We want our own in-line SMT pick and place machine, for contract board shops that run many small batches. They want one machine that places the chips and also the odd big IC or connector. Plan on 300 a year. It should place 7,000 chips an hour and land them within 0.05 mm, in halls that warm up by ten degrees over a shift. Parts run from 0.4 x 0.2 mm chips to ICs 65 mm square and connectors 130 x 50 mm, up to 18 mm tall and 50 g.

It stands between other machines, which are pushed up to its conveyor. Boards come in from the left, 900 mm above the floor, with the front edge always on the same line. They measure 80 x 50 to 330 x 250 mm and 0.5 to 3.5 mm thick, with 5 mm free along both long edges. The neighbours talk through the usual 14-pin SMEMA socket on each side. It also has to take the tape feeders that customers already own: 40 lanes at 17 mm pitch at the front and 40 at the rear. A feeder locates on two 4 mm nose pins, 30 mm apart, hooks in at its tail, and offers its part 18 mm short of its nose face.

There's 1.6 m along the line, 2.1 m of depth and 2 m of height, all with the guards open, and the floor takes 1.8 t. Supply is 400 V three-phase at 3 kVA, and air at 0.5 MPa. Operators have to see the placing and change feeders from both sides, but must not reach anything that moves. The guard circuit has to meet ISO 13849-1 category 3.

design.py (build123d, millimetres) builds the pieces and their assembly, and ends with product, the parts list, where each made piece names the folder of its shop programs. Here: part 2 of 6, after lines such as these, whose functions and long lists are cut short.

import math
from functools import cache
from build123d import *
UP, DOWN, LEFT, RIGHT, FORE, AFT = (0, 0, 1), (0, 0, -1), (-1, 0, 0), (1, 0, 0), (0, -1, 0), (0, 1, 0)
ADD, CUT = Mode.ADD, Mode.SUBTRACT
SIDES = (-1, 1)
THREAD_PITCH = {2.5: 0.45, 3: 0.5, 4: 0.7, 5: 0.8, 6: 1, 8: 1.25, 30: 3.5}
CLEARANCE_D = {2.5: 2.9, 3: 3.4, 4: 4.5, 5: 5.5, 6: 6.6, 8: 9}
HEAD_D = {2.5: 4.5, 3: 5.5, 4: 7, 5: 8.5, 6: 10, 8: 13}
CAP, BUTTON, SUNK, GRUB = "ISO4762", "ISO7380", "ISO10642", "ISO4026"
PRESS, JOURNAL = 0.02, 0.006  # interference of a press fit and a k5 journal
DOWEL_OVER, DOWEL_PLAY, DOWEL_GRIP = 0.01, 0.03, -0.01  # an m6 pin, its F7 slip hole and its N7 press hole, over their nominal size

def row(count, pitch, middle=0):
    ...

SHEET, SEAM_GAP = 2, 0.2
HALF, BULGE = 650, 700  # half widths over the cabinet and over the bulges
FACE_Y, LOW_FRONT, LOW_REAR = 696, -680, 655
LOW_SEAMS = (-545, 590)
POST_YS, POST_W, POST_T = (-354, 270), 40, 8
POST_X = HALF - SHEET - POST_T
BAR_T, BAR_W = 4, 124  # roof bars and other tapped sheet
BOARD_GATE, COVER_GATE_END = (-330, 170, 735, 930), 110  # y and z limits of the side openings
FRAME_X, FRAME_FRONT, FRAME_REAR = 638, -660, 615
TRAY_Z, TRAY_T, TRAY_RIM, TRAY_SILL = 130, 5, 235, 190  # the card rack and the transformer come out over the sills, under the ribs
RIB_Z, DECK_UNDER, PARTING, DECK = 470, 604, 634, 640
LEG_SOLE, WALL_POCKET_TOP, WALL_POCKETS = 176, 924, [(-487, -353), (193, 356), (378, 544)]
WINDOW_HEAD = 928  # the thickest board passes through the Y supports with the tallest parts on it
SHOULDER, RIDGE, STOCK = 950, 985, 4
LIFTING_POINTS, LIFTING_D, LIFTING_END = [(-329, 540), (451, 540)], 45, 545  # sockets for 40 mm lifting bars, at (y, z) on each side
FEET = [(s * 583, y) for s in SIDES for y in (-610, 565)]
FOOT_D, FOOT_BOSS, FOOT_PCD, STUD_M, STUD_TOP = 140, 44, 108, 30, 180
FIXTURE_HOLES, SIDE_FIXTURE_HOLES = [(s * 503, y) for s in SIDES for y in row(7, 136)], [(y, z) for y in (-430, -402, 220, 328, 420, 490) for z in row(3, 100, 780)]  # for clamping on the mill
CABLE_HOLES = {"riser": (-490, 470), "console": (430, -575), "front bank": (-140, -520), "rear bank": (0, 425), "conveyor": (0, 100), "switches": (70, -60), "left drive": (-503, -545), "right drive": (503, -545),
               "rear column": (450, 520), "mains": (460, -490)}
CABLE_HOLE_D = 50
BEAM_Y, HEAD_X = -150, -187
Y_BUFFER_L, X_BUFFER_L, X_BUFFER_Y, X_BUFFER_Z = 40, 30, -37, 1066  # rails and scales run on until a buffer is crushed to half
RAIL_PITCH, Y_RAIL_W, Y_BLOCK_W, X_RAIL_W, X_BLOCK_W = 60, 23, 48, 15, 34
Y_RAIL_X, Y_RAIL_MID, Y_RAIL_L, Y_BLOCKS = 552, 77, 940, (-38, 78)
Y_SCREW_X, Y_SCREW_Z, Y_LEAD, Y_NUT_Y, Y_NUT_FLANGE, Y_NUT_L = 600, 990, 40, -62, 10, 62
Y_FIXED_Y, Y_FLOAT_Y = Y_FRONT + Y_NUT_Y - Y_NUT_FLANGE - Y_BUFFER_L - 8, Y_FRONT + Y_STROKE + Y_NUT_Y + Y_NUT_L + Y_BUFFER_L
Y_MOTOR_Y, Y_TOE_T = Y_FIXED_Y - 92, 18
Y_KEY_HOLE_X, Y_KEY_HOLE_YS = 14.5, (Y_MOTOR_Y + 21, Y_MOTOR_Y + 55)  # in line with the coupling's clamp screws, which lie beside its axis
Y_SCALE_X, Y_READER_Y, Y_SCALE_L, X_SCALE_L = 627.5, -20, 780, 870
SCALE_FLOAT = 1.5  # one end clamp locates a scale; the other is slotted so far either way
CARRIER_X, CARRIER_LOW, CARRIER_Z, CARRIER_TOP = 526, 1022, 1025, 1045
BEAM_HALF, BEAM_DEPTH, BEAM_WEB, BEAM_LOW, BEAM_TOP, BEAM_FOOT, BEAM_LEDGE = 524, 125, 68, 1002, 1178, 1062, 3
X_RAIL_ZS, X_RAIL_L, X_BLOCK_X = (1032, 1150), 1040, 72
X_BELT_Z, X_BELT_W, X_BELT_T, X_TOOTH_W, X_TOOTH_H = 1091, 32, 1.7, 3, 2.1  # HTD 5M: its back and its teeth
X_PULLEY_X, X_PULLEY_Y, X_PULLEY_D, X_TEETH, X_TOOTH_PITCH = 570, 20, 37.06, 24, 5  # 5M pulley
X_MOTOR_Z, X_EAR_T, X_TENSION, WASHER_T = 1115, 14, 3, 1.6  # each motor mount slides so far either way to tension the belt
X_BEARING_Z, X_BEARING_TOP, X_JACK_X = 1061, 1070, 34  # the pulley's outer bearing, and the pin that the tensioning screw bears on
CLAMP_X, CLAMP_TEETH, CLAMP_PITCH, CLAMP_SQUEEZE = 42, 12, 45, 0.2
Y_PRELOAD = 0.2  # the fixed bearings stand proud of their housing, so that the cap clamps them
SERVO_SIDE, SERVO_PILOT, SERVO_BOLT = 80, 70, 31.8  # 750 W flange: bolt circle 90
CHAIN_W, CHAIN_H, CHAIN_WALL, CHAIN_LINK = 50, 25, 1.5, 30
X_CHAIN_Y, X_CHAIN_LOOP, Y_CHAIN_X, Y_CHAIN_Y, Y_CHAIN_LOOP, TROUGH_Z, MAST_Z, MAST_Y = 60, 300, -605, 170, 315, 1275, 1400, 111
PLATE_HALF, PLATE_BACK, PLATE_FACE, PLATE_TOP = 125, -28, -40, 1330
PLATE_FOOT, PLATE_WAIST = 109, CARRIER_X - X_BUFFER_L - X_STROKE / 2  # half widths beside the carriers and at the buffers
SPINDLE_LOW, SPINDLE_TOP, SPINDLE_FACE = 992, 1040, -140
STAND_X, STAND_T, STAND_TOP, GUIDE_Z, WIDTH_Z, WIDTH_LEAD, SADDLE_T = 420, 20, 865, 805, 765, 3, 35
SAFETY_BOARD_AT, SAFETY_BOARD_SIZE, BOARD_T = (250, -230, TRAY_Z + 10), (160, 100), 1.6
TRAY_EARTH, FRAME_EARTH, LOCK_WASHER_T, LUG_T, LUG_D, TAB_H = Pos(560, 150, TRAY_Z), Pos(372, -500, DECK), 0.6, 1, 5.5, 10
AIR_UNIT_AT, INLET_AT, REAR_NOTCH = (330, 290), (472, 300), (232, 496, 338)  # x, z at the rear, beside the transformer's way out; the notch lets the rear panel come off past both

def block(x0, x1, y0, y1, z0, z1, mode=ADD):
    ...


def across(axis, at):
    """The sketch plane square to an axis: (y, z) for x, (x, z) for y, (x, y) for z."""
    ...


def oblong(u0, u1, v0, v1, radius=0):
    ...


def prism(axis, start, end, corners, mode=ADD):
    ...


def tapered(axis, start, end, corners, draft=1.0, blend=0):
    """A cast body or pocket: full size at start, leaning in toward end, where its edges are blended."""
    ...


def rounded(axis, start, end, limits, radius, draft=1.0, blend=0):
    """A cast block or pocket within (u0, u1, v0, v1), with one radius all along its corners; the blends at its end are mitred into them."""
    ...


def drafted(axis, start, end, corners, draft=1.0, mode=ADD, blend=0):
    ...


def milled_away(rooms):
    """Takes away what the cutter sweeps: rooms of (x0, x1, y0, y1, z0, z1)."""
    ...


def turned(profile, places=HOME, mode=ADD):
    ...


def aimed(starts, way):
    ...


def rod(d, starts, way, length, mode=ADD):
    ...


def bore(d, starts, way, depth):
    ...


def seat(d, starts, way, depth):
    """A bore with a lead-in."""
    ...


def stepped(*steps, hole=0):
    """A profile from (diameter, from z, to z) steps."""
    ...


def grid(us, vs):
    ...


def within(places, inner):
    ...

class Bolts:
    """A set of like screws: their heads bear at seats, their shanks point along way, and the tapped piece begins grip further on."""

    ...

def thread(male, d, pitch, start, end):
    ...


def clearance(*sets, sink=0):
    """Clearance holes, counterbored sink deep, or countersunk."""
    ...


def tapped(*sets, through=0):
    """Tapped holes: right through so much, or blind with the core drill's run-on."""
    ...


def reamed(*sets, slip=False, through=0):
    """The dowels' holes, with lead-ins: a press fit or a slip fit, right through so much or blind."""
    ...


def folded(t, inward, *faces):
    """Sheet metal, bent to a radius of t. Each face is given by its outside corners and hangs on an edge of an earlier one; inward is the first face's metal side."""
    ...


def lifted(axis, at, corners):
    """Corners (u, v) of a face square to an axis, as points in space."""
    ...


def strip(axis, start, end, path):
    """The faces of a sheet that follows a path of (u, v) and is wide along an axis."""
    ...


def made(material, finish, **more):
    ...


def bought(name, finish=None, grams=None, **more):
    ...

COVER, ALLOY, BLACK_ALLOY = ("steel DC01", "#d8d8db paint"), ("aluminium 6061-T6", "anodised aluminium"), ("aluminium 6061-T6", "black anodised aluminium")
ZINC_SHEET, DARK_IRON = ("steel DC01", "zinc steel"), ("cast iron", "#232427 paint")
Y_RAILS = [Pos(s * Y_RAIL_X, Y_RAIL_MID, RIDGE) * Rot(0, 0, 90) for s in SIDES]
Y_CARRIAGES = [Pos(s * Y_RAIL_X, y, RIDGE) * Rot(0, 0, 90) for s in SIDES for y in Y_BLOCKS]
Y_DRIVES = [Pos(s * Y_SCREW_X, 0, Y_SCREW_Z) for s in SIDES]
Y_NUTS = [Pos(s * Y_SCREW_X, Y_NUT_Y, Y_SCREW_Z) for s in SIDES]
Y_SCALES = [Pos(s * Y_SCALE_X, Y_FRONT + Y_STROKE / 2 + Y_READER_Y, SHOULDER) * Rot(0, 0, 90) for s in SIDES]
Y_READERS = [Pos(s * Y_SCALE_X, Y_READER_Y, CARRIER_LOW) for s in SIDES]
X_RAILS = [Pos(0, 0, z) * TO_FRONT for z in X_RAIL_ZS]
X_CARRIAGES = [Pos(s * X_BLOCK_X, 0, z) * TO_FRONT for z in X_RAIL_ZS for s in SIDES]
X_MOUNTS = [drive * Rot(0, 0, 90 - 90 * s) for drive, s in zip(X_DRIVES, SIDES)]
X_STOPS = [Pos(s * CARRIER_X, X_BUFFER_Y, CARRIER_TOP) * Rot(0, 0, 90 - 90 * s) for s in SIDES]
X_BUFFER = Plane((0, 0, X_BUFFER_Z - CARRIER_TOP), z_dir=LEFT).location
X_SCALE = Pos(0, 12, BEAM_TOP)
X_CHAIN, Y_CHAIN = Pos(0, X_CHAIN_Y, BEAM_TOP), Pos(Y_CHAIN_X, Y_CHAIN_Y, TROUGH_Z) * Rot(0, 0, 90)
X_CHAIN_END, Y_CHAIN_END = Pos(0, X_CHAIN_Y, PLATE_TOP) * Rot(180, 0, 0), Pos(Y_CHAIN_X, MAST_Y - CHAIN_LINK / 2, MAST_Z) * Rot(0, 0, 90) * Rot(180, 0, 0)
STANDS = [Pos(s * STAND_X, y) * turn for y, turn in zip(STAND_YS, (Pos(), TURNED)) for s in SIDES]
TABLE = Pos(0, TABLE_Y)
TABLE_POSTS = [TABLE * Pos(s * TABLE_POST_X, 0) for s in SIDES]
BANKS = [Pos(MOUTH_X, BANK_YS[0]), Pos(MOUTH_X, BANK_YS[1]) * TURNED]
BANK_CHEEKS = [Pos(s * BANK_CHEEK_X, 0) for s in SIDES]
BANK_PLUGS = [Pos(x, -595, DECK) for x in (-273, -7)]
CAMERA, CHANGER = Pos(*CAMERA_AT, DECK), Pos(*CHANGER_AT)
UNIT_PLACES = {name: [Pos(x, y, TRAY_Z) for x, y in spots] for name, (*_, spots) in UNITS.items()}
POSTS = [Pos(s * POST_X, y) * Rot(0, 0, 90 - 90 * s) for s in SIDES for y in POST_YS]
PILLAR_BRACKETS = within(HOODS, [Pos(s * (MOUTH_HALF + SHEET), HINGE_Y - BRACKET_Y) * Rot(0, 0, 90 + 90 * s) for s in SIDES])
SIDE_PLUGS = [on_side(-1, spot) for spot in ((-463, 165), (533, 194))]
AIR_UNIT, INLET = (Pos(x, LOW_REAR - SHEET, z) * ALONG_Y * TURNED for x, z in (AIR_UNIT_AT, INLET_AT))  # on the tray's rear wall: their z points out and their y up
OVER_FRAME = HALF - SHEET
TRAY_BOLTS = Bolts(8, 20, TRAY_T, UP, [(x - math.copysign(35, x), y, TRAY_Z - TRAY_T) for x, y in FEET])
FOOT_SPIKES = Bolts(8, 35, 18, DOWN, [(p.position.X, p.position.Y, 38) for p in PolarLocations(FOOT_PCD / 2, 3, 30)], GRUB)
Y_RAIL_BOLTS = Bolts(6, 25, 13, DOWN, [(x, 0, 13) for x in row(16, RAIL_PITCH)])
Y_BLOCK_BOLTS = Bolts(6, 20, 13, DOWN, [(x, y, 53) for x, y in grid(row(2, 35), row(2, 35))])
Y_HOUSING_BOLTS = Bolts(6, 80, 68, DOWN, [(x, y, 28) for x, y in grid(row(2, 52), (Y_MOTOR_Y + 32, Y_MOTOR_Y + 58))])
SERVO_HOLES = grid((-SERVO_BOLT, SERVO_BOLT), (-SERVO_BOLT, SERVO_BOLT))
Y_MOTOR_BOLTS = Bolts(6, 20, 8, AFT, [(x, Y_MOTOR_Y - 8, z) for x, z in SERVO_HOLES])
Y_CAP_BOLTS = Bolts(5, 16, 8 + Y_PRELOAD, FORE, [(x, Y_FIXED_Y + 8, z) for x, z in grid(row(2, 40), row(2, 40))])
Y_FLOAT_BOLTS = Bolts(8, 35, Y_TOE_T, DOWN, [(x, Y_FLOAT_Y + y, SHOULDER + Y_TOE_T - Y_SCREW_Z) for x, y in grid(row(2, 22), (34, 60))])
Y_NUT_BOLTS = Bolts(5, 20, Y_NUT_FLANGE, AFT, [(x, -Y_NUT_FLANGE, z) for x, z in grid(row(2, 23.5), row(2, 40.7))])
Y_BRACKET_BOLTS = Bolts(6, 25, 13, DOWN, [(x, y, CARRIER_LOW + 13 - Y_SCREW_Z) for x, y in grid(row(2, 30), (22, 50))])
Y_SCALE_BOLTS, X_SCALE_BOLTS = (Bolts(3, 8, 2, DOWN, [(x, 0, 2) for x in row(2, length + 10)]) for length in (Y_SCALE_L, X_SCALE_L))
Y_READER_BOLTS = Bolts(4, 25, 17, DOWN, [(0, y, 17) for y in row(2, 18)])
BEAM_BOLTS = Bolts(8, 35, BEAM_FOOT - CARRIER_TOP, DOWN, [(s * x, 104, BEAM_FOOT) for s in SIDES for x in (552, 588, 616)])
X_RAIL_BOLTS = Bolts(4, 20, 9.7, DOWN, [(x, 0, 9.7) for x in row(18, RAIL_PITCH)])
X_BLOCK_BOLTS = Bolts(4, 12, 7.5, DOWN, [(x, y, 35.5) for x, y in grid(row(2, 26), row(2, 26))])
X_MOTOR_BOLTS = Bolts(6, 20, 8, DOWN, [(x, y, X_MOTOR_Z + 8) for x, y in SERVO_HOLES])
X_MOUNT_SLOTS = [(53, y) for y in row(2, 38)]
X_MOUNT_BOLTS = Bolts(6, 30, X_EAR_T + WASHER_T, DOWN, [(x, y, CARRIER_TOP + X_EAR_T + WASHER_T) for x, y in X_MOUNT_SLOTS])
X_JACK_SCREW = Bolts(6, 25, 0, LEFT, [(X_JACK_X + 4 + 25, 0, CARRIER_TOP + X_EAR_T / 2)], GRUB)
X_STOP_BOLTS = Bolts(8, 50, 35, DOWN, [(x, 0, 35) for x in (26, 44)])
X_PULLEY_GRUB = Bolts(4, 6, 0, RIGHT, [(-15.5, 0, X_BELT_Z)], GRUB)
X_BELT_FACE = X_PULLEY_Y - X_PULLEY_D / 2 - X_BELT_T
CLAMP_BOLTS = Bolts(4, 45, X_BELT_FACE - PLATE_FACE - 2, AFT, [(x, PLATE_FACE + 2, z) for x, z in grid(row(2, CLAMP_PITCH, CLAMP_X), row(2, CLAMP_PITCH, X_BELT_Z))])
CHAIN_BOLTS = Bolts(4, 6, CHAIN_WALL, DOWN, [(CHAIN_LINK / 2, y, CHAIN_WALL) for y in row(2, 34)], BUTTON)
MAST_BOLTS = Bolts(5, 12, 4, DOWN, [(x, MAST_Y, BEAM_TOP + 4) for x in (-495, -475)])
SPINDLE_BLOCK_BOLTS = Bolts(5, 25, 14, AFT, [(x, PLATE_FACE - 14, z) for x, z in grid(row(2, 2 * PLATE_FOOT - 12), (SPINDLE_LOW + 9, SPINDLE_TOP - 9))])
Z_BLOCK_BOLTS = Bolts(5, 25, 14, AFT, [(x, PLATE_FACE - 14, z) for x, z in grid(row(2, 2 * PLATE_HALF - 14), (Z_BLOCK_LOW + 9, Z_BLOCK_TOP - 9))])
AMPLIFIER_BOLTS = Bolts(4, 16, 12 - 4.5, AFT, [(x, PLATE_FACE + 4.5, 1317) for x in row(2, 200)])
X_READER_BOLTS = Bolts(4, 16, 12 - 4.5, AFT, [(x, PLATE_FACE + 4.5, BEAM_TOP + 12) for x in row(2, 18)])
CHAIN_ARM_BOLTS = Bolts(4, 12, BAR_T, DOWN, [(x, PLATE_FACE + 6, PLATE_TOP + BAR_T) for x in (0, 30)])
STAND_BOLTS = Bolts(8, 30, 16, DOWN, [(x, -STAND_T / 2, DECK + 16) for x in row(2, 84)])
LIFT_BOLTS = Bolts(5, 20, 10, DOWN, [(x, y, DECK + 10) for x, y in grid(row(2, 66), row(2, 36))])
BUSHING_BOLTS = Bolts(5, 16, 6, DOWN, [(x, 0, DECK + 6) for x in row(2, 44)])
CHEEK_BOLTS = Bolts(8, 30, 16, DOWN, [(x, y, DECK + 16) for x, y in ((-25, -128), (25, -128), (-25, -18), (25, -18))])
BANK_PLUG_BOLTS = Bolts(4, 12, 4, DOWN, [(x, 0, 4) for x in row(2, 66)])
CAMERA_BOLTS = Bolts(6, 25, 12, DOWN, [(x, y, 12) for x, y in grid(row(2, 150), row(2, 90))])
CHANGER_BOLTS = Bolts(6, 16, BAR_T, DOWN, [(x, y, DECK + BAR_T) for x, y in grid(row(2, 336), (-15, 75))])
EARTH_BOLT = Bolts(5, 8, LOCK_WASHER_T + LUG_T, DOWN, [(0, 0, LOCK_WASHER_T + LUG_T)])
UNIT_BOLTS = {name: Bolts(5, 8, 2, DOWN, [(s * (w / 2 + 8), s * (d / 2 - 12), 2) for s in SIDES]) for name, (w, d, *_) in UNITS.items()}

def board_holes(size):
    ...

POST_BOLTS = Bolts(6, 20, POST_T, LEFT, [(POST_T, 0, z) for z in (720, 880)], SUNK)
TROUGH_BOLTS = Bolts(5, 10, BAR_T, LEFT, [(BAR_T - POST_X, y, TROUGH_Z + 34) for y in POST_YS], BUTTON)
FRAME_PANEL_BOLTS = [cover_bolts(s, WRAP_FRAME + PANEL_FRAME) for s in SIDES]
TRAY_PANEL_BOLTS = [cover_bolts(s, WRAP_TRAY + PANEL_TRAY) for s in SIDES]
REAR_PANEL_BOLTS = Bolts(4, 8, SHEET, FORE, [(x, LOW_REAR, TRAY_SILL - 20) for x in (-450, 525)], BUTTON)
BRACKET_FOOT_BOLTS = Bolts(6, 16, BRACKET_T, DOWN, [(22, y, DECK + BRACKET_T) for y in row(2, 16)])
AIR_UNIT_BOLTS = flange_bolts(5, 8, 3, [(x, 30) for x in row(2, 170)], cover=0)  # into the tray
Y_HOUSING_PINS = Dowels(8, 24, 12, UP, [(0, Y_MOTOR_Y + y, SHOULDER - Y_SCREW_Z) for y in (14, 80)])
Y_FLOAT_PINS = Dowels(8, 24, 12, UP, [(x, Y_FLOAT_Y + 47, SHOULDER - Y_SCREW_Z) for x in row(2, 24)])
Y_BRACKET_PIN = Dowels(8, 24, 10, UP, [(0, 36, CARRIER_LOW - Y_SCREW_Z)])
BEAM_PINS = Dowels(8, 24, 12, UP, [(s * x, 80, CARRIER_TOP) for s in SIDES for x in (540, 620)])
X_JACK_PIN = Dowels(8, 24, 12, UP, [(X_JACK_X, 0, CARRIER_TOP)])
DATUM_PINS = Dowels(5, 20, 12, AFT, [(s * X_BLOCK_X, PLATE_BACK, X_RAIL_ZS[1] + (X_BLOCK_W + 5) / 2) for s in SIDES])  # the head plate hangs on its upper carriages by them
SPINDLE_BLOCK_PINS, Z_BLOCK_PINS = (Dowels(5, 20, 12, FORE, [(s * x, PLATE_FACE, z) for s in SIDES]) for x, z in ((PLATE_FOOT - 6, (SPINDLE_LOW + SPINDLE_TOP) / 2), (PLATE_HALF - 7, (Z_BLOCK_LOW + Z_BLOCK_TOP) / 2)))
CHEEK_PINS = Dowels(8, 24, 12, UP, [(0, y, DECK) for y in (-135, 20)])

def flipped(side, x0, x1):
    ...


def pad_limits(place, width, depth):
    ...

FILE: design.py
# Machined pads on the deck, under what stands there
DECK_PADS = [pad_limits(place, *size) for places, size in ((within(within(BANKS, BANK_CHEEKS), [Pos(0, -56)]), (80, 196)), (within(STANDS, [Pos(0, -STAND_T / 2)]), (118, 34)), ([TABLE], (304, 64)),
                                                           (BANK_PLUGS, (86, 34)), ([CAMERA], (178, 118)), (within([CHANGER], [Pos(s * 168, 32) for s in SIDES]), (44, 144)), ([FRAME_EARTH], (30, 30)),
                                                           (within(PILLAR_BRACKETS, [Pos(15, 0)]), (48, 38))) for place in places]

RIDGE_FRONT = Y_RAIL_MID - Y_RAIL_L / 2 - 4


@cache
def frame_body():
    """The frame as it leaves the sand, before its legs and side walls are cored."""
    bays = [(x + 12 - 622 / count, x - 12 + 622 / count, *ys) for count, ys in ((3, (-632, -247)), (5, (-223, 178)), (3, (202, 587))) for x in row(count, 1244 / count)]
    with BuildPart() as frame:
        drafted("z", PARTING, RIB_Z, oblong(-FRAME_X, FRAME_X, FRAME_FRONT, FRAME_REAR, 16))
        for s in SIDES:
            drafted("z", PARTING, 565, oblong(*flipped(s, 620, OVER_FRAME + 5), -620, FRAME_REAR + 4, 4))  # band for the lower panels
            add(rounded("z", PARTING, SHOULDER + STOCK, (*flipped(s, 523, FRAME_X), Y_MOTOR_Y - 4, 566), 8))  # Y support
            drafted("z", SHOULDER, RIDGE + STOCK, oblong(*flipped(s, Y_RAIL_X - 20, Y_RAIL_X + 20), RIDGE_FRONT, 556, 6), 2)
        add([rounded("z", PARTING, 920, (*flipped(s, 600, POST_X + 8), y - 28, y + 28), 5) for s, y in grid(SIDES, POST_YS)])  # pads for the cover posts
        add([rounded("z", RIB_Z, DECK_UNDER, bay, 12, 1.5, blend=8) for bay in bays], mode=CUT)  # between staggered ribs
        add([rounded("z", PARTING, TRAY_Z - STOCK, (x - 53, x + 53, y - 48, y + 48), 10) for x, y in FEET])  # legs
        add([rounded("z", PARTING, z - 40, (*flipped(s, LIFTING_END, 630), y - 40, y + 40), 8, blend=6) for s, (y, z) in grid(SIDES, LIFTING_POINTS)])  # bosses for the lifting bars
        add([rounded("z", PARTING, DECK + STOCK, limits, 7, 10) for limits in DECK_PADS])
    return frame.part


@cache
def frame_casting():
    pockets = [rounded("x", s * 500, s * 610, (*ys, DECK - 2, WALL_POCKET_TOP), 12, blend=8) for s, ys in grid(SIDES, WALL_POCKETS)]
    pockets += [rounded("x", math.copysign(520, x), math.copysign(606, x), (y - 26, y + 26, LEG_SOLE - 1, DECK_UNDER - 8), 9, blend=6) for x, y in FEET]
    with BuildPart() as frame:
        add(frame_body())
        for s in SIDES:
            prism("x", s * 500, s * 660, oblong(*BOARD_GATE[:2], DECK, WINDOW_HEAD, 12), CUT)
            bore(LIFTING_D, [(s * HALF, y, z) for y, z in LIFTING_POINTS], (-s, 0, 0), HALF - LIFTING_END + 5)
        add(pockets, mode=CUT)
    return frame.part


# Machined faces: the side they are cut from, and the room that the cutter sweeps
FRAME_SEATS = [("+Z", (x0 - 2, x1 + 2, y0 - 2, y1 + 2, DECK, DECK + STOCK)) for x0, x1, y0, y1 in DECK_PADS]
FRAME_SEATS += [("-Z", (x - 50, x + 50, y - 52, y + 52, TRAY_Z - STOCK, TRAY_Z)) for x, y in FEET]
for s, way in zip(SIDES, ("-X", "+X")):
    FRAME_SEATS += [("+Z", (*flipped(s, Y_RAIL_X - Y_RAIL_W / 2, Y_RAIL_X + 24), RIDGE_FRONT - 11, 570, RIDGE, RIDGE + STOCK))]  # leaves a shoulder inside the rail
    FRAME_SEATS += [("+Z", (*flipped(s, 573, 638), Y_MOTOR_Y - 10, 570, SHOULDER, SHOULDER + STOCK)),
                    ("+Z", (*flipped(s, 515, 590), Y_MOTOR_Y - 8, RIDGE_FRONT - 2, SHOULDER, SHOULDER + STOCK)), (way, (*flipped(s, OVER_FRAME, OVER_FRAME + 5), -635, 635, 560, 640))]
    FRAME_SEATS += [(way, (*flipped(s, POST_X, POST_X + 8), y - 34, y + 34, PARTING, 935)) for y in POST_YS]


@made(*DARK_IRON, threads=[thread(False, STUD_M, THREAD_PITCH[STUD_M], (x, y, TRAY_Z), (x, y, LEG_SOLE)) for x, y in FEET])
def make_frame():
    with BuildPart() as frame:
        add(frame_casting())
        milled_away(room for _, room in FRAME_SEATS)
        bore(STUD_M, [(x, y, TRAY_Z) for x, y in FEET], UP, LEG_SOLE + 2 - TRAY_Z)
        bore(CABLE_HOLE_D, [(x, y, DECK) for x, y in CABLE_HOLES.values()], DOWN, DECK - DECK_UNDER)
        bore(9, [(x, y, DECK) for x, y in FIXTURE_HOLES], DOWN, DECK - DECK_UNDER)
        bore(9, [(-HALF, y, z) for y, z in SIDE_FIXTURE_HOLES], RIGHT, 2 * HALF)
        tapped(TRAY_BOLTS, Y_RAIL_BOLTS.at(Y_RAILS), Y_HOUSING_BOLTS.at(Y_DRIVES), Y_FLOAT_BOLTS.at(Y_DRIVES), Y_SCALE_BOLTS.at(Y_SCALES), POST_BOLTS.at(POSTS), *FRAME_PANEL_BOLTS,
               STAND_BOLTS.at(STANDS), LIFT_BOLTS.at([TABLE]), BUSHING_BOLTS.at(TABLE_POSTS), CHEEK_BOLTS.at(within(BANKS, BANK_CHEEKS)), BANK_PLUG_BOLTS.at(BANK_PLUGS), CAMERA_BOLTS.at([CAMERA]), CHANGER_BOLTS.at([CHANGER]), EARTH_BOLT.at([FRAME_EARTH]),
               BRACKET_FOOT_BOLTS.at(PILLAR_BRACKETS))
        reamed(Y_HOUSING_PINS.at(Y_DRIVES), Y_FLOAT_PINS.at(Y_DRIVES), CHEEK_PINS.at(within(BANKS, BANK_CHEEKS)))
    return frame.part


def foot_casting():
    with BuildPart() as foot:
        turned([(0, 0), (FOOT_D / 2, 0), (FOOT_D / 2 - 1, 20, 6), (40, 20, 8), (28, FOOT_BOSS + 2), (0, FOOT_BOSS + 2)])
    return foot.part


FOOT_SEAT = (-110, 110, -42, 42, FOOT_BOSS, FOOT_BOSS + 2)


@made("cast iron", "#4a5658 paint")
def make_foot():
    with BuildPart() as foot:
        add(foot_casting())
        milled_away([FOOT_SEAT])
        seat(20, [(0, 0, FOOT_BOSS)], DOWN, FOOT_BOSS)
        tapped(FOOT_SPIKES, through=20)
        bore(11, [p.position for p in PolarLocations(FOOT_PCD / 2, 3, 90)], UP, 20)  # for floor anchors
    return foot.part


@made("free-cutting steel 11SMnPb30", "zinc steel", threads=[thread(True, STUD_M, THREAD_PITCH[STUD_M], (0, 0, 68), (0, 0, STUD_TOP))])
def make_foot_stud():
    with BuildPart() as stud:
        with BuildSketch(Plane.XY.offset(FOOT_BOSS)):
            RegularPolygon(36 / 2, 6, major_radius=False)
        extrude(amount=16)
        spigot = 10 + PRESS
        turned([(0, 24), (spigot - 1, 24), (spigot, 25), (spigot, FOOT_BOSS), (0, FOOT_BOSS)])
        turned([(0, 60), (12.5, 60), (12.5, 68), (STUD_M / 2, 68), (STUD_M / 2, STUD_TOP - 2.5), (12.5, STUD_TOP), (0, STUD_TOP)])
    return stud.part


def hexagon(flats, z0, z1):
    with BuildSketch(Plane.XY.offset(z0)) as sketch:
        RegularPolygon(flats / 2, 6, major_radius=False)
    extrude(sketch.sketch, amount=z1 - z0)


def nut(d, flats, height):
    with BuildPart() as part:
        hexagon(flats, 0, height)
        bore(d, [(0, 0, 0)], UP, height)
    return part.part


def ring(d, hole, z0, z1):
    with BuildPart() as part:
        turned(stepped((d, z0, z1), hole=hole))
    return part.part


@bought("thin hexagon nut M30", "zinc steel", material="mild steel S235", threads=[thread(False, STUD_M, THREAD_PITCH[STUD_M], (0, 0, 0), (0, 0, 15))])
def make_foot_nut():
    return nut(STUD_M, 46, 15)


@made(*ZINC_SHEET)
def make_floor_tray():
    w, low, front, rear, corner = OVER_FRAME, TRAY_Z - TRAY_T, FRAME_FRONT - 4, LOW_REAR - SHEET, LOW_SEAMS[1] + 15
    x0, x1, top = REAR_NOTCH[0] - 7, REAR_NOTCH[1] + 7, REAR_NOTCH[2] + 2  # carries the air unit and the cord's gland
    with BuildPart() as tray:
        folded(TRAY_T, UP, lifted("z", low, [(-w, front), (w, front), (w, corner), (540, corner), (540, rear), (-540, rear), (-540, corner), (-w, corner)]),
               *[lifted("x", s * w, oblong(front, LOW_SEAMS[1], low, TRAY_RIM)) for s in SIDES],
               lifted("y", rear, [(-540, low), (540, low), (540, TRAY_SILL), (x1, TRAY_SILL), (x1, top), (x0, top), (x0, TRAY_SILL), (-540, TRAY_SILL)]), lifted("y", front, oblong(2 * TRAY_T - w, w - 2 * TRAY_T, low, TRAY_SILL)))
        bore(STUD_M + 3, [(x, y, low) for x, y in FEET], UP, TRAY_T)
        clearance(TRAY_BOLTS)
        tapped(*TRAY_PANEL_BOLTS, REAR_PANEL_BOLTS, EARTH_BOLT.at([TRAY_EARTH]), AIR_UNIT_BOLTS.at([AIR_UNIT]), *[UNIT_BOLTS[name].at(places) for name, places in UNIT_PLACES.items()], through=TRAY_T)
        bore(3, [(SAFETY_BOARD_AT[0] + x, SAFETY_BOARD_AT[1] + y, low) for x, y in board_holes(SAFETY_BOARD_SIZE)], UP, TRAY_T)
        turned(stepped((42, -10, 0)), SIDE_PLUGS, CUT)
        turned(stepped((20, -10, 0)), [AIR_UNIT * Pos(0, 20)], CUT)
        turned(stepped((26, -10, 0)), [INLET], CUT)
    return tray.part


# ---------------------------------------------------------------- standard parts

@cache
def screw(kind, m, length):
    r, head, tip = m / 2, HEAD_D[m] / 2, 0.12 * m
    crown = {CAP: [(r, 0), (head, 0), (head, 0.9 * m), (head - 0.1 * m, m), (0, m)],
             BUTTON: [(r, 0), (0.95 * m, 0), (0.95 * m, 0.1 * m), (0.75 * m, 0.38 * m), (0.4 * m, 0.55 * m), (0, 0.55 * m)],
             SUNK: [(r, -0.62 * m), (1.12 * m, 0), (0, 0)], GRUB: [(r, 0), (0, 0)]}[kind]
    with BuildPart() as part:
        turned([(0, -length), (r - tip, -length), (r, tip - length), *crown])
        with BuildSketch(Plane.XY.offset(crown[-1][1])):
            RegularPolygon({CAP: 0.4, GRUB: 0.25}.get(kind, 0.31) * m, 6, major_radius=False)
        extrude(amount=-0.45 * m, mode=CUT)
    return part.part


def bearing_ring(d, outer, width, inner):
    split = d + 0.32 * (outer - d)
    return ring(split, d, 0, width) if inner else ring(outer, split + 0.1, 0, width)


@bought("BEARING 6002")
def make_bearing_6002_outer():
    return bearing_ring(15, 32, 9, False)


@bought("BEARING 6002")
def make_bearing_6002_inner():
    return bearing_ring(15, 32, 9, True)


ANGULAR_PAIR = "preloaded pair of angular contact ball bearings 7002, 15 x 32 x 18"


@bought(ANGULAR_PAIR, "ground steel", material="bearing steel")
def make_bearing_pair_7002_outer():
    return bearing_ring(15, 32, 18, False)


@bought(ANGULAR_PAIR, "ground steel", material="bearing steel")
def make_bearing_pair_7002_inner():
    return bearing_ring(15, 32, 18, True)


@bought("BEARING 685")
def make_bearing_685_outer():
    return bearing_ring(5, 11, 5, False)


@bought("BEARING 685")
def make_bearing_685_inner():
    return bearing_ring(5, 11, 5, True)


@bought("sealed ball bearing 6906, 30 x 47 x 9", "ground steel", material="bearing steel")
def make_bearing_6906_outer():
    return bearing_ring(30, 47, 9, False)


@bought("sealed ball bearing 6906, 30 x 47 x 9", "ground steel", material="bearing steel")
def make_bearing_6906_inner():
    return bearing_ring(30, 47, 9, True)


@bought("ball bearing 6700, 10 x 15 x 4", "ground steel", material="bearing steel")
def make_bearing_6700_outer():
    return bearing_ring(10, 15, 4, False)


@bought("ball bearing 6700, 10 x 15 x 4", "ground steel", material="bearing steel")
def make_bearing_6700_inner():
    return bearing_ring(10, 15, 4, True)


@bought("matched pair of ball bearings 684, 4 x 9 x 8", "ground steel", material="bearing steel")
def make_bearing_pair_684_outer():
    return bearing_ring(4, 9, 8, False)


@bought("matched pair of ball bearings 684, 4 x 9 x 8", "ground steel", material="bearing steel")
def make_bearing_pair_684_inner():
    return bearing_ring(4, 9, 8, True)


def pin(d, length):
    r, lead = d / 2, 0.2 * d
    with BuildPart() as part:
        turned([(0, 0), (r - lead / 4, 0), (r, lead), (r, length - lead / 3), (r - lead / 3, length), (0, length)])
    return part.part


@bought("hardened dowel pin 8 m6 x 24, steel, ISO 8734", "ground steel", material="hardened steel, 60 HRC")
def make_dowel_pin():
    return pin(8 + DOWEL_OVER, 24)


@bought("hardened dowel pin 5 m6 x 20, steel, ISO 8734", "ground steel", material="hardened steel, 60 HRC")
def make_small_dowel_pin():
    return pin(5 + DOWEL_OVER, 20)


@bought("hardened diamond locating pin 5 m6 x 20, steel", "ground steel", material="hardened steel, 60 HRC")
def make_diamond_pin():
    """Its two lands stand square to the line to its round mate: they clock a block, and leave the holes' distance free."""
    r, land, waist = (Z_BLOCK_PINS.d + DOWEL_OVER) / 2, 0.5, 1.8
    with BuildPart() as part:
        add(make_small_dowel_pin())
        for s in SIDES:
            prism("z", Z_BLOCK_PINS.grip, Z_BLOCK_PINS.length, [(-r, s * land), (0, s * waist), (r, s * land), (r, s * (r + 1)), (-r, s * (r + 1))], CUT)
    return part.part


@bought("coiled spring pin ISO 8750 1 x 4, stainless", "stainless steel", material="stainless steel 304")
def make_spring_pin():
    return pin(1.04, 4)


@bought("parallel pin 1 m6 x 4, stainless A1, ISO 2338", "stainless steel", material="stainless steel 303")
def make_key_pin():
    return pin(1 + DOWEL_OVER, 4)


@bought("ISO4032 M4")
def make_nut_m4():
    return nut(4, 7, 3.2)


@bought("ISO4032 M5")
def make_nut_m5():
    return nut(5, 8, 4.7)


@bought("ISO7089 M6")
def make_washer_m6():
    return ring(12, 6.4, 0, WASHER_T)


@bought("round-base weld nut M4, flange 16", COVER[1], material="mild steel S235", threads=[thread(False, 4, THREAD_PITCH[4], (0, 0, 0), (0, 0, -4.5))])
def make_weld_nut():
    with BuildPart() as part:
        turned(stepped((6, -4.5, -1), (16, -1, 0), hole=4))
    return part.part


def rail_section(width, height, play=0.0):
    w, n, h = width / 2 + play, 0.36 * width + play, height
    half = [(w, 0), (w, 0.45 * h), (n, 0.58 * h), (n, 0.68 * h), (w, 0.8 * h), (w, h + play)]
    return half + [(-u, v) for u, v in reversed(half)]


def profile_rail(width, height, length, bolts):
    with BuildPart() as rail:
        prism("x", -length / 2, length / 2, rail_section(width, height))
        clearance(bolts, sink=height)
    return rail.part


def rail_block(rail, width, top, gap, steel, length, bolts, depth):
    with BuildPart() as carriage:
        block(-steel / 2, steel / 2, -width / 2, width / 2, gap, top)
        block(-length / 2, length / 2, 0.5 - width / 2, width / 2 - 0.5, gap, top - 1.5)  # end caps with their wipers
        prism("x", -length / 2, length / 2, rail_section(*rail, play=0.08), CUT)
        tapped(bolts, through=depth)
    return carriage.part


def motor_shaft(d, out, inside, rotor, flat=0.0):
    """A motor's rotor, with its shaft standing out along z from the flange face."""
    with BuildPart() as shaft:
        turned([(0, -inside), (rotor / 2, -inside), (rotor / 2, -0.2 * inside), (d / 2, -0.2 * inside), (d / 2, out - 0.4), (d / 2 - 0.4, out), (0, out)])
        if flat:
            block(-d, d, flat - d / 2, -d, 0.25 * out, out, CUT)
    return shaft.part


def rotor_room(d, inside, rotor):
    turned(stepped((rotor + 0.6, -inside - 0.2, 0.2 - 0.2 * inside), (d + 0.1, 0.2 - 0.2 * inside, 5)), mode=CUT)


def stepper_case(side, length, bolt, m):
    with BuildPart() as case:
        prism("z", -length, 0, oblong(-side / 2, side / 2, -side / 2, side / 2, 2))
        rod(22, [(0, 0, 0)], UP, 2)
        block(-6, 6, side / 2, side / 2 + 5, -length, 8 - length)  # socket
        rotor_room(5, length - 5, side / 2)
        bore(m, [(x, y, 0) for x, y in grid(row(2, bolt), row(2, bolt))], DOWN, 5)
    return case.part


def stepper_threads(bolt, m):
    return [thread(False, m, THREAD_PITCH[m], (x, y, 0), (x, y, -5)) for x, y in grid(row(2, bolt), row(2, bolt))]


def coupling(d, length, bores, boss=None):
    """A slit clamp coupling along z. boss: diameter and length of a nose that bears on a bearing's inner ring."""
    with BuildPart() as part:
        turned(stepped(*([(boss[0], 0, boss[1])] if boss else []), (d, boss[1] if boss else 0, 0.36 * length), (0.8 * d, 0.36 * length, 0.64 * length), (d, 0.64 * length, length)))
        turned(stepped((bores[0], 0, length / 2 + 1), (bores[1], length / 2 + 1, length)), mode=CUT)
        for z0, z1 in ((0, 0.34 * length), (0.66 * length, length)):
            block(0, d, -0.03 * d, 0.03 * d, z0, z1, CUT)
    return part.part


def endless_belt(span, pulley, t, width):
    """A belt round two like pulleys at x = -span / 2 and span / 2."""
    with BuildPart() as belt:
        with BuildSketch():
            SlotCenterToCenter(span, pulley + 2 * t)
            SlotCenterToCenter(span, pulley, mode=CUT)
        extrude(amount=width / 2, both=True)
    return belt.part


def tooth_gaps(d, teeth, gap, z0, z1):
    bore(gap, [(p.position.X, p.position.Y, z0) for p in PolarLocations(d / 2 - 0.1 * gap, teeth, 180 / teeth)], UP, z1 - z0)


def shoulder_screw(d, length, m, thread_length):
    head, height = {4: (10, 3), 6: (13, 5.5)}[m]
    with BuildPart() as part:
        turned(stepped((m, -thread_length, 0), (d, 0, length), (head, length, length + height)))
        with BuildSketch(Plane.XY.offset(length + height)):
            RegularPolygon(d / 4, 6, major_radius=False)
        extrude(amount=-2, mode=CUT)
    return part.part


def stud_thread(m, length):
    return [thread(True, m, THREAD_PITCH[m], (0, 0, 0), (0, 0, -length))]


def standoff(m, flats, length, stud=4, depth=6):
    with BuildPart() as part:
        hexagon(flats, 0, length)
        rod(m, [(0, 0, 0)], DOWN, stud)
        bore(m, [(0, 0, length)], DOWN, depth)
    return part.part


# ---------------------------------------------------------------- Y axis

Y_GUIDE = "profile rail 25, 940 long, with two carriages, 26.5 kN"
SERVO = "AC servo motor 750 W, 200 V, 2.4 N m, 3000 rpm, with encoder"
Y_BALL_SCREW = "ground ball screw and nut 20 x 40, thread 870 long"
SCALE = "self-adhesive magnetic linear scale, 1 micron, with end clamps"


@bought(Y_GUIDE, "ground steel", 3010, material="bearing steel")
def make_y_rail():
    return profile_rail(Y_RAIL_W, 22, Y_RAIL_L, Y_RAIL_BOLTS)


@bought(Y_GUIDE, "ground steel", 510, material="bearing steel", threads=Y_BLOCK_BOLTS.threads(9))
def make_y_carriage():
    return rail_block((Y_RAIL_W, 22), Y_BLOCK_W, CARRIER_Z - RIDGE, 5.5, 58, 84, Y_BLOCK_BOLTS, 9)


@bought(SERVO, "black paint", 2100, material="aluminium")
def make_servo_motor():
    h = SERVO_SIDE / 2
    with BuildPart() as motor:
        prism("z", -100, 0, oblong(-h, h, -h, h, 3))
        bore(19, [(1.1 * x, 1.1 * y, -8) for x, y in SERVO_HOLES], DOWN, 92)
        bore(13, [(x, y, -8) for x, y in SERVO_HOLES], DOWN, 92)
        bore(6.6, [(x, y, 0) for x, y in SERVO_HOLES], DOWN, 8)
        turned(stepped((60, -125, -100), (50, -100, 0), (SERVO_PILOT - 0.04, 0, 3)))  # encoder cap and pilot
        block(-14, 14, h, h + 14, -96, -72)  # power socket
        block(-11, 11, 25, h + 6, -121, -104)  # encoder socket
        rotor_room(19, 90, 42)
    return motor.part


@bought(SERVO, "bright steel", 850, material="steel C45")
def make_servo_shaft():
    with BuildPart() as shaft:
        add(motor_shaft(19, 35, 90, 42))
        add(make_servo_key(), mode=CUT)
    return shaft.part


@bought("parallel key DIN 6885 A 6 x 6 x 25", "bright steel", material="steel C45")
def make_servo_key():
    with BuildPart() as key:
        with BuildSketch(across("y", 12)):
            with Locations((0, 18.5)):
                SlotOverall(25, 6, rotation=90)
        extrude(amount=6)
    return key.part


@made(*BLACK_ALLOY)
def make_y_motor_housing():
    h = SERVO_SIDE / 2
    with BuildPart() as housing:
        block(-h, h, Y_MOTOR_Y, Y_FIXED_Y - Y_PRELOAD, -h, h)
        seat(SERVO_PILOT, [(0, Y_MOTOR_Y, 0)], AFT, 4)
        bore(43, [(0, Y_MOTOR_Y, 0)], AFT, 70)  # room for the coupling
        bore(28, [(0, Y_MOTOR_Y, 0)], AFT, 92)
        seat(32, [(0, Y_FIXED_Y - Y_PRELOAD, 0)], FORE, 18 - Y_PRELOAD)
        bore(7, [(s * Y_KEY_HOLE_X, y, h) for s in SIDES for y in Y_KEY_HOLE_YS], DOWN, 30)  # reach to the coupling's screws
        clearance(Y_HOUSING_BOLTS, sink=12)
        tapped(Y_MOTOR_BOLTS, Y_CAP_BOLTS)
        reamed(Y_HOUSING_PINS, slip=True)
    return housing.part


@made(*BLACK_ALLOY)
def make_y_bearing_cap():
    with BuildPart() as cap:
        prism("y", Y_FIXED_Y, Y_FIXED_Y + 8, oblong(-27, 27, -27, 27, 5))
        bore(26, [(0, Y_FIXED_Y, 0)], AFT, 8)
        clearance(Y_CAP_BOLTS)
    return cap.part


@made(*BLACK_ALLOY)
def make_y_end_block():
    with BuildPart() as end:
        low, back, toe = SHOULDER - Y_SCREW_Z, Y_FLOAT_Y + 22, Y_FLOAT_Y + 72
        prism("x", -22, 22, [(Y_FLOAT_Y, low), (toe, low), (toe, low + Y_TOE_T), (back, low + Y_TOE_T), (back, 24), (Y_FLOAT_Y, 24)])
        seat(32, [(0, back, 0)], FORE, 12)  # H7: the bearing floats as the screw warms
        bore(24, [(0, Y_FLOAT_Y, 0)], AFT, 22)
        clearance(Y_FLOAT_BOLTS)
        reamed(Y_FLOAT_PINS, slip=True, through=Y_TOE_T)
    return end.part


@bought(Y_BALL_SCREW, "bright steel", material="bearing steel", threads=[thread(True, 15, 1, (0, 0, Y_FIXED_Y - 26), (0, 0, Y_FIXED_Y - 18))])
def make_y_screw():
    with BuildPart() as screw_:
        turned(stepped((12, Y_FIXED_Y - 52, Y_FIXED_Y - 26), (15, Y_FIXED_Y - 26, Y_FIXED_Y - 18), (15 + JOURNAL, Y_FIXED_Y - 18, Y_FIXED_Y), (20, Y_FIXED_Y, Y_FLOAT_Y + 12),
                       (15 + JOURNAL, Y_FLOAT_Y + 12, Y_FLOAT_Y + 23)))
    return screw_.part


@bought(Y_BALL_SCREW, "grey steel", material="bearing steel")
def make_y_nut():
    with BuildPart() as part:
        rod(57, [(0, 0, 0)], FORE, Y_NUT_FLANGE)
        block(-19, 19, -Y_NUT_FLANGE, 0, -30, 30, Mode.INTERSECT)
        rod(36.96, [(0, 0, 0)], AFT, Y_NUT_L)
        bore(20.1, [(0, -Y_NUT_FLANGE, 0)], AFT, Y_NUT_FLANGE + Y_NUT_L)
        clearance(Y_NUT_BOLTS)
    return part.part


@bought("self-locking bearing nut M15 x 1", "blackened steel", material="steel C45", threads=[thread(False, 15, 1, (0, 0, 0), (0, 0, 8))])
def make_y_lock_nut():
    with BuildPart() as part:
        turned(stepped((25, 0, 7), (20, 7, 8), hole=15))
        with PolarLocations(12.5, 4):
            Box(4, 4, 14, mode=CUT)
    return part.part


@bought("clamp coupling 40 x 50, bores 19 and 12", "aluminium", material="aluminium")
def make_y_coupling():
    return coupling(40, 50, (19, 12))


@made(*ALLOY)
def make_y_nut_bracket():
    with BuildPart() as bracket:
        block(-22, 22, 0, Y_NUT_L - 2, -28, CARRIER_LOW - Y_SCREW_Z)
        seat(37, [(0, 0, 0)], AFT, Y_NUT_L - 2)
        tapped(Y_NUT_BOLTS, Y_BRACKET_BOLTS)
        reamed(Y_BRACKET_PIN)
    return bracket.part


Y_BUFFER = "urethane buffer ring 36 x 22 x 40, 90 Shore A"

@bought(Y_BUFFER + ", front", "#c98a2b rubber", material="rubber")
def make_y_front_buffer():
    return ring(36, 22, Y_FIXED_Y + 8, Y_FIXED_Y + 8 + Y_BUFFER_L)


@bought(Y_BUFFER + ", rear", "#c98a2b rubber", material="rubber")
def make_y_rear_buffer():
    return ring(36, 22, Y_FLOAT_Y - Y_BUFFER_L, Y_FLOAT_Y)


def scale_strip(bolts):
    half = abs(bolts.places[0].position.X)
    with BuildPart() as part:
        block(-half - 5, half + 5, -4.5, 4.5, 0, 2)
        block(5 - half, half - 5, -4.5, 4.5, 2, 5)
        clearance(bolts)
        with BuildSketch():
            with Locations((half, 0)):
                SlotCenterToCenter(2 * SCALE_FLOAT, CLEARANCE_D[bolts.m])
        extrude(amount=bolts.grip, mode=CUT)
    return part.part


@bought(f"{SCALE}, {Y_SCALE_L} long", "stainless steel", material="stainless steel 430")
def make_y_scale():
    return scale_strip(Y_SCALE_BOLTS)


@bought("reading head with home and limit sensors for a magnetic scale, upright", "black plastic", 40, material="aluminium", threads=Y_READER_BOLTS.threads(10))
def make_y_reader():
    with BuildPart() as reader:
        block(-4.5, 4.5, -15, 15, SHOULDER + 5.5 - CARRIER_LOW, 0)
        tapped(Y_READER_BOLTS, through=10)
    return reader.part


# ---------------------------------------------------------------- beam and X axis

def carrier(play):
    """Lies on two carriages, with a shoulder beside them."""
    with BuildPart() as plate:
        prism("z", CARRIER_LOW, CARRIER_TOP, oblong(CARRIER_X, 636, -80, BEAM_DEPTH, 5))
        block(CARRIER_X, Y_RAIL_X + Y_BLOCK_W / 2 + play, -80, BEAM_DEPTH, CARRIER_LOW, CARRIER_Z, CUT)
        clearance(Y_BLOCK_BOLTS.at(Y_CARRIAGES[2:]), Y_BRACKET_BOLTS.at(Y_NUTS[1:]), Y_READER_BOLTS.at(Y_READERS[1:]), sink=10)
        tapped(BEAM_BOLTS, X_MOUNT_BOLTS.at(X_MOUNTS[1:]), X_STOP_BOLTS.at(X_STOPS[1:]), through=CARRIER_TOP - CARRIER_LOW)
        reamed(BEAM_PINS, X_JACK_PIN.at(X_MOUNTS[1:]))
        reamed(Y_BRACKET_PIN.at(Y_NUTS[1:]), slip=True)
    return plate.part


CARRIER_PLAYS = (0, 0.5)  # the left rail is the master; the right carrier finds its place from the beam


@made(*ALLOY)
def make_right_carrier():
    return carrier(CARRIER_PLAYS[1])


def mirrored(part, plane=Plane.YZ):
    with BuildPart() as twin:
        mirror(part, about=plane)
    return twin.part


@made(*ALLOY)
def make_left_carrier():
    return mirrored(carrier(CARRIER_PLAYS[0]))


BEAM_FRONT, BEAM_BACK, BEAM_BAYS = -BEAM_LEDGE - 3, BEAM_DEPTH + 3, row(5, 207)  # as cast
BEAM_FIXTURE_HOLES = [(x, BEAM_WEB, X_BELT_Z) for x in BEAM_BAYS]  # for clamping on the mill


def beam_body():
    """The beam's outside, drawn from the sand toward the rear."""
    top, foot = BEAM_TOP + 5, CARRIER_TOP - STOCK
    with BuildPart() as beam:
        drafted("y", BEAM_BACK, BEAM_FRONT, oblong(-BEAM_HALF, BEAM_HALF, BEAM_LOW, top, 5))
        drafted("y", BEAM_BACK, BEAM_WEB, [(-632, foot), (632, foot), (632, 1080), (500, top - 3), (-500, top - 3), (-632, 1080)])
        drafted("y", BEAM_FRONT, BEAM_WEB, oblong(-540, 540, X_BELT_Z - 33, X_BELT_Z + 33, 8), 1.5, CUT, blend=4)  # channel for the belt
    return beam.part


@cache
def beam_casting():
    flanges = [(BEAM_LOW + 14, X_BELT_Z - 42), (X_BELT_Z + 42, BEAM_TOP - 12)]  # between the ribs, open to the rear
    with BuildPart() as beam:
        add(beam_body())
        add([tapered("y", BEAM_BACK, BEAM_WEB + 12, oblong(x - 98, x + 98, BEAM_LOW + 12, BEAM_TOP - 10, 10), 1.5) for x in BEAM_BAYS], mode=CUT)
        add([tapered("y", BEAM_WEB + 12, 18, oblong(x - 96, x + 96, *zs, 9), 1.5, blend=4) for x, zs in grid(BEAM_BAYS, flanges)], mode=CUT)
        add([tapered("y", BEAM_BACK, BEAM_WEB + 12, oblong(*flipped(s, 530, 660), BEAM_FOOT + 1, 1200, 8), 1.5) for s in SIDES], mode=CUT)
    return beam.part


BEAM_SEATS = [("+Y", (-680, 680, BEAM_DEPTH, BEAM_BACK, BEAM_LOW - 6, BEAM_TOP + 11))]  # the back is the datum
BEAM_SEATS += [("-Y", (-620, 620, BEAM_FRONT, -BEAM_LEDGE, z - 42, z + 42)) for z in X_RAIL_ZS]
BEAM_SEATS += [("-Y", (-620, 620, -BEAM_LEDGE, 0, z - X_RAIL_W / 2, z + 42)) for z in X_RAIL_ZS]  # each leaves a shoulder under its rail
BEAM_SEATS += [("+Z", (-620, 620, -15, BEAM_DEPTH + 15, BEAM_TOP, BEAM_TOP + 5))]
BEAM_SEATS += [("-Z", (*flipped(s, BEAM_HALF + 1, 645), -20, BEAM_DEPTH + 100, CARRIER_TOP - STOCK, CARRIER_TOP)) for s in SIDES]


@made("aluminium A356", "#33343a paint")
def make_beam():
    with BuildPart() as beam:
        add(beam_casting())
        milled_away(room for _, room in BEAM_SEATS)
        bore(9, BEAM_FIXTURE_HOLES, AFT, 12)
        clearance(BEAM_BOLTS, sink=5)
        tapped(X_RAIL_BOLTS.at(X_RAILS), X_SCALE_BOLTS.at([X_SCALE]))
        tapped(CHAIN_BOLTS.at([X_CHAIN]), MAST_BOLTS, through=14)
        reamed(BEAM_PINS, slip=True)
    return beam.part


X_GUIDE = "profile rail 15, 1040 long, with two carriages, 11.4 kN"


@bought(X_GUIDE, "ground steel", 1500, material="bearing steel")
def make_x_rail():
    return profile_rail(X_RAIL_W, 15, X_RAIL_L, X_RAIL_BOLTS)


@bought(X_GUIDE, "ground steel", 180, material="bearing steel", threads=X_BLOCK_BOLTS.threads(6))
def make_x_carriage():
    return rail_block((X_RAIL_W, 15), X_BLOCK_W, -PLATE_BACK, 4.3, 39.4, 61.4, X_BLOCK_BOLTS, 6)


@made(*ALLOY)
def make_x_motor_mount():
    """Carries the motor and the pulley's outer bearing; the belt drops in past the pulley's flange, and leaves by the mouth."""
    h, ear, mouth = SERVO_SIDE / 2 + 2, CARRIER_TOP + X_EAR_T, 25
    with BuildPart() as mount:
        prism("z", ear, X_MOTOR_Z, oblong(-h, h, -h, h, 3))
        bore(58, [(0, 0, X_MOTOR_Z)], DOWN, X_MOTOR_Z - X_BEARING_TOP)
        block(-h, 0, -mouth, mouth, X_BEARING_TOP, X_MOTOR_Z, CUT)
        bore(SERVO_PILOT + 0.04, [(0, 0, X_MOTOR_Z)], DOWN, 4)
        prism("z", CARRIER_TOP, ear, [(-h, -h, 3), (h, -h), (63, -30, 3), (63, 30, 3), (h, h), (-h, h, 3)])
        seat(47, [(0, 0, X_BEARING_TOP)], DOWN, X_BEARING_TOP - X_BEARING_Z + 1)  # H7: the motor sets the pulley's height
        for x, y in X_MOUNT_SLOTS:
            prism("z", CARRIER_TOP, ear, oblong(x - X_TENSION - 3.3, x + X_TENSION + 3.3, y - 3.3, y + 3.3, 3), CUT)
        prism("z", CARRIER_TOP, ear - 1, oblong(X_JACK_X - X_TENSION - 4.1, X_JACK_X + X_TENSION + 4.1, -4.1, 4.1, 3), CUT)
        tapped(X_MOTOR_BOLTS)
        tapped(X_JACK_SCREW, through=X_JACK_SCREW.length)
    return mount.part


@bought("timing pulley 5M, 24 teeth, for a 32 belt, bore 19 with keyway, hub 30 k5", "aluminium", material="aluminium", threads=X_PULLEY_GRUB.threads(6))
def make_x_pulley():
    z0, z1 = X_BELT_Z - X_BELT_W / 2 - 1, X_BELT_Z + X_BELT_W / 2 + 1
    with BuildPart() as pulley:
        turned(stepped((30 + JOURNAL, X_BEARING_Z, X_BEARING_TOP), (34, X_BEARING_TOP, z0 - 2), (44, z0 - 2, z0), (X_PULLEY_D, z0, z1), (44, z1, z1 + 2), hole=19))
        block(-3, 3, 0, 12.3, X_BEARING_Z, z1 + 2, CUT)
        tooth_gaps(X_PULLEY_D, X_TEETH, 3, z0, z1)
        bore(4, [(0, 0, X_BELT_Z)], LEFT, X_PULLEY_D / 2)
    return pulley.part


@bought("timing belt 5M, 32 wide, steel cords, 2400 long", "black rubber", material="rubber", flexible=True)
def make_x_belt():  # its teeth are left off
    return endless_belt(2 * X_PULLEY_X, X_PULLEY_D, X_BELT_T, X_BELT_W)


CLAMP_OUTLINE = oblong(CLAMP_X - 30, CLAMP_X + 30, X_BELT_Z - 29, X_BELT_Z + 29, 3)
CLAMP_FLOOR, CLAMP_GROOVES, CLAMP_GROOVE_L = X_BELT_FACE + X_BELT_T - CLAMP_SQUEEZE, row(CLAMP_TEETH, X_TOOTH_PITCH, CLAMP_X), X_BELT_W + 2


@made(*ALLOY)
def make_belt_pad():
    with BuildPart() as pad:
        prism("y", PLATE_BACK, X_BELT_FACE, CLAMP_OUTLINE)
        clearance(CLAMP_BOLTS)
    return pad.part


@made(*ALLOY)
def make_belt_clamp():
    """Squeezes the belt's back against the pad, with the teeth in round grooves."""
    r = X_TOOTH_W / 2
    centre = CLAMP_FLOOR + X_TOOTH_H - r
    with BuildPart() as clamp:
        prism("y", X_BELT_FACE, CLAMP_FLOOR + 8, CLAMP_OUTLINE)
        block(CLAMP_X - 30, CLAMP_X + 30, X_BELT_FACE, CLAMP_FLOOR, X_BELT_Z - X_BELT_W / 2 - 0.5, X_BELT_Z + X_BELT_W / 2 + 0.5, CUT)
        with BuildSketch(across("z", X_BELT_Z - CLAMP_GROOVE_L / 2)):
            with Locations(*[(x, centre - 4) for x in CLAMP_GROOVES]):
                SlotCenterToCenter(8, X_TOOTH_W, rotation=90)
        extrude(amount=CLAMP_GROOVE_L, mode=CUT)
        ends = [(x, centre, z) for x, z in grid(CLAMP_GROOVES, row(2, CLAMP_GROOVE_L, X_BELT_Z))]
        bore(X_TOOTH_W, ends, FORE, 8)
        with Locations(*aimed(ends, AFT)):
            Sphere(r, mode=CUT)
        tapped(CLAMP_BOLTS, through=10)
    return clamp.part


@made(*ALLOY)
def make_stop_block():
    with BuildPart() as stop:
        block(0, 56, -14, 14, 0, X_STOP_BOLTS.grip)
        clearance(X_STOP_BOLTS)
        tapped(Bolts(6, 12, 0, DOWN, [(0, 0, 0)]).at([X_BUFFER]))
    return stop.part


@bought("urethane buffer 25 x 30, 90 Shore A, with steel face and M6 stud", "#c98a2b rubber", material="rubber", threads=stud_thread(6, 12))
def make_x_buffer():
    with BuildPart() as buffer:
        turned(stepped((6, -12, 0), (25, 0, X_BUFFER_L)))
    return buffer.part


@bought("urethane buffer 20 x 20 with M5 stud", "#c98a2b rubber", material="rubber", threads=stud_thread(5, 8))
def make_buffer():
    with BuildPart() as buffer:
        turned(stepped((5, -8, 0), (20, 0, 20)))
    return buffer.part


@bought(f"{SCALE}, {X_SCALE_L} long", "stainless steel", material="stainless steel 430")
def make_x_scale():
    return scale_strip(X_SCALE_BOLTS)


@bought("reading head with home and limit sensors for a magnetic scale, flat", "black plastic", 40, material="aluminium", threads=X_READER_BOLTS.threads(11))
def make_x_reader():
    with BuildPart() as reader:
        block(-15, 15, PLATE_BACK, 17, BEAM_TOP + 5.5, BEAM_TOP + 18)
        tapped(X_READER_BOLTS, through=11)
    return reader.part


def chain_link(place, floor=False):
    """One link, along x from its place: two cheeks, and a bar under and over the cables."""
    w, t = CHAIN_W / 2, CHAIN_WALL
    with Locations(place):
        for s in SIDES:
            block(0, CHAIN_LINK, s * w, s * (w - t), 0, CHAIN_H)
        block(*((0, CHAIN_LINK) if floor else (9, 21)), -w, w, 0, t)
        if not floor:
            block(9, 21, -w, w, CHAIN_H - t, CHAIN_H)


def cable_chain(loop, end, height):
    """From its fixed link at x = 0 along -x to the loop, and back on top as far as x = end."""
    r, w, t = height / 2, CHAIN_W / 2, CHAIN_WALL
    turns = round(math.pi * (r - CHAIN_H / 2) / CHAIN_LINK)
    stations = [Pos(x, 0, 0) for x in range(-15, -loop, -CHAIN_LINK)] + [Pos(-loop, 0, r) * Rot(0, 180 * (k + 0.5) / turns, 0) * Pos(0, 0, -r) for k in range(turns)]
    stations += [Pos(x, 0, height) * Rot(0, 180, 0) for x in range(15 - loop, int(end) - 6, CHAIN_LINK)]
    with BuildPart() as chain:
        with BuildSketch(Plane.XZ.offset(w), Plane.XZ.offset(t - w)):
            with Locations((0, r)):
                SlotCenterToCenter(2 * loop, height)
                SlotCenterToCenter(2 * loop, height - 2 * CHAIN_H, mode=CUT)
            Polygon((0, 0), (2 * loop, 0), (2 * loop, height), (end, height), (end, r), (0, r), align=None, mode=CUT)
        extrude(amount=-t)
        for z in (1.5, CHAIN_H - 1.5):
            with Locations(*[station * Pos(0, 0, z) for station in stations]):
                Box(14, CHAIN_W - t, t)
        chain_link(Pos(), floor=True)
        clearance(CHAIN_BOLTS)
    return chain.part


CABLE_CHAIN = "cable chain 25 x 50, polyamide, with end links"


@bought(CABLE_CHAIN, "black plastic", material="PA6", flexible=True)
def make_x_chain():
    return cable_chain(X_CHAIN_LOOP, HEAD_X, PLATE_TOP - BEAM_TOP)


@bought(CABLE_CHAIN, "black plastic", material="PA6", flexible=True)
def make_y_chain():
    return cable_chain(Y_CHAIN_LOOP, BEAM_Y + Y_CHAIN_END.position.Y - Y_CHAIN_Y, MAST_Z - TROUGH_Z)


@bought(CABLE_CHAIN, "black plastic", material="PA6")
def make_chain_end():
    with BuildPart() as end:
        chain_link(Pos(), floor=True)
        clearance(CHAIN_BOLTS)
    return end.part


@made(*ZINC_SHEET)
def make_chain_mast():
    with BuildPart() as mast:
        folded(4, DOWN, *strip("y", MAST_Y - 14, MAST_Y + 14, [(-462, BEAM_TOP + 4), (-520, BEAM_TOP + 4), (-520, MAST_Z + 4), (-629, MAST_Z + 4)]))
        clearance(MAST_BOLTS)
        tapped(CHAIN_BOLTS.at([Y_CHAIN_END]), through=4)
    return mast.part


@made(*ZINC_SHEET)
def make_chain_trough():
    low = TROUGH_Z - BAR_T
    with BuildPart() as trough:
        folded(BAR_T, RIGHT, *strip("y", POST_YS[0] - 20, POST_YS[1] + 20, [(-POST_X, low + 50), (-POST_X, low), (-570, low), (-570, low + 24)]))
        clearance(TROUGH_BOLTS)
        tapped(CHAIN_BOLTS.at([Y_CHAIN]), through=BAR_T)
    return trough.part


# ---------------------------------------------------------------- head

@made(*ALLOY)
def make_head_plate():
    with BuildPart() as plate:
        half = [(PLATE_FOOT, SPINDLE_LOW, 4), (PLATE_FOOT, SPINDLE_TOP + 2, 3), (PLATE_WAIST, SPINDLE_TOP + 2, 9), (PLATE_WAIST, 1210, 9), (PLATE_HALF, 1210, 4), (PLATE_HALF, PLATE_TOP, 4)]
        prism("y", PLATE_FACE, PLATE_BACK, half + [(-x, z, r) for x, z, r in reversed(half)])
        for window in ((-70, 0, 1064, 1118), (-48, 48, 1004, 1050), (-48, 48, 1128, 1176), (-70, 70, 1272, 1312)):
            prism("y", PLATE_FACE, PLATE_BACK, oblong(*window, 9), CUT)
        clearance(X_BLOCK_BOLTS.at(X_CARRIAGES), CLAMP_BOLTS, AMPLIFIER_BOLTS, X_READER_BOLTS, sink=5)
        tapped(SPINDLE_BLOCK_BOLTS, Z_BLOCK_BOLTS, through=12)
        tapped(CHAIN_ARM_BOLTS)
        reamed(SPINDLE_BLOCK_PINS, Z_BLOCK_PINS, DATUM_PINS, through=12)
    return plate.part


def head_block(z0, z1, edge, body):
    """The outline of the two spindle carriers: a flange on the head plate, and the corners of the body before it."""
    back = PLATE_FACE - 14
    prism("z", z0, z1, [(-edge, PLATE_FACE), (-edge, back), (body[0][0], back, 6.5), *body[1:-1], (body[-1][0], back, 6.5), (edge, back), (edge, PLATE_FACE)])
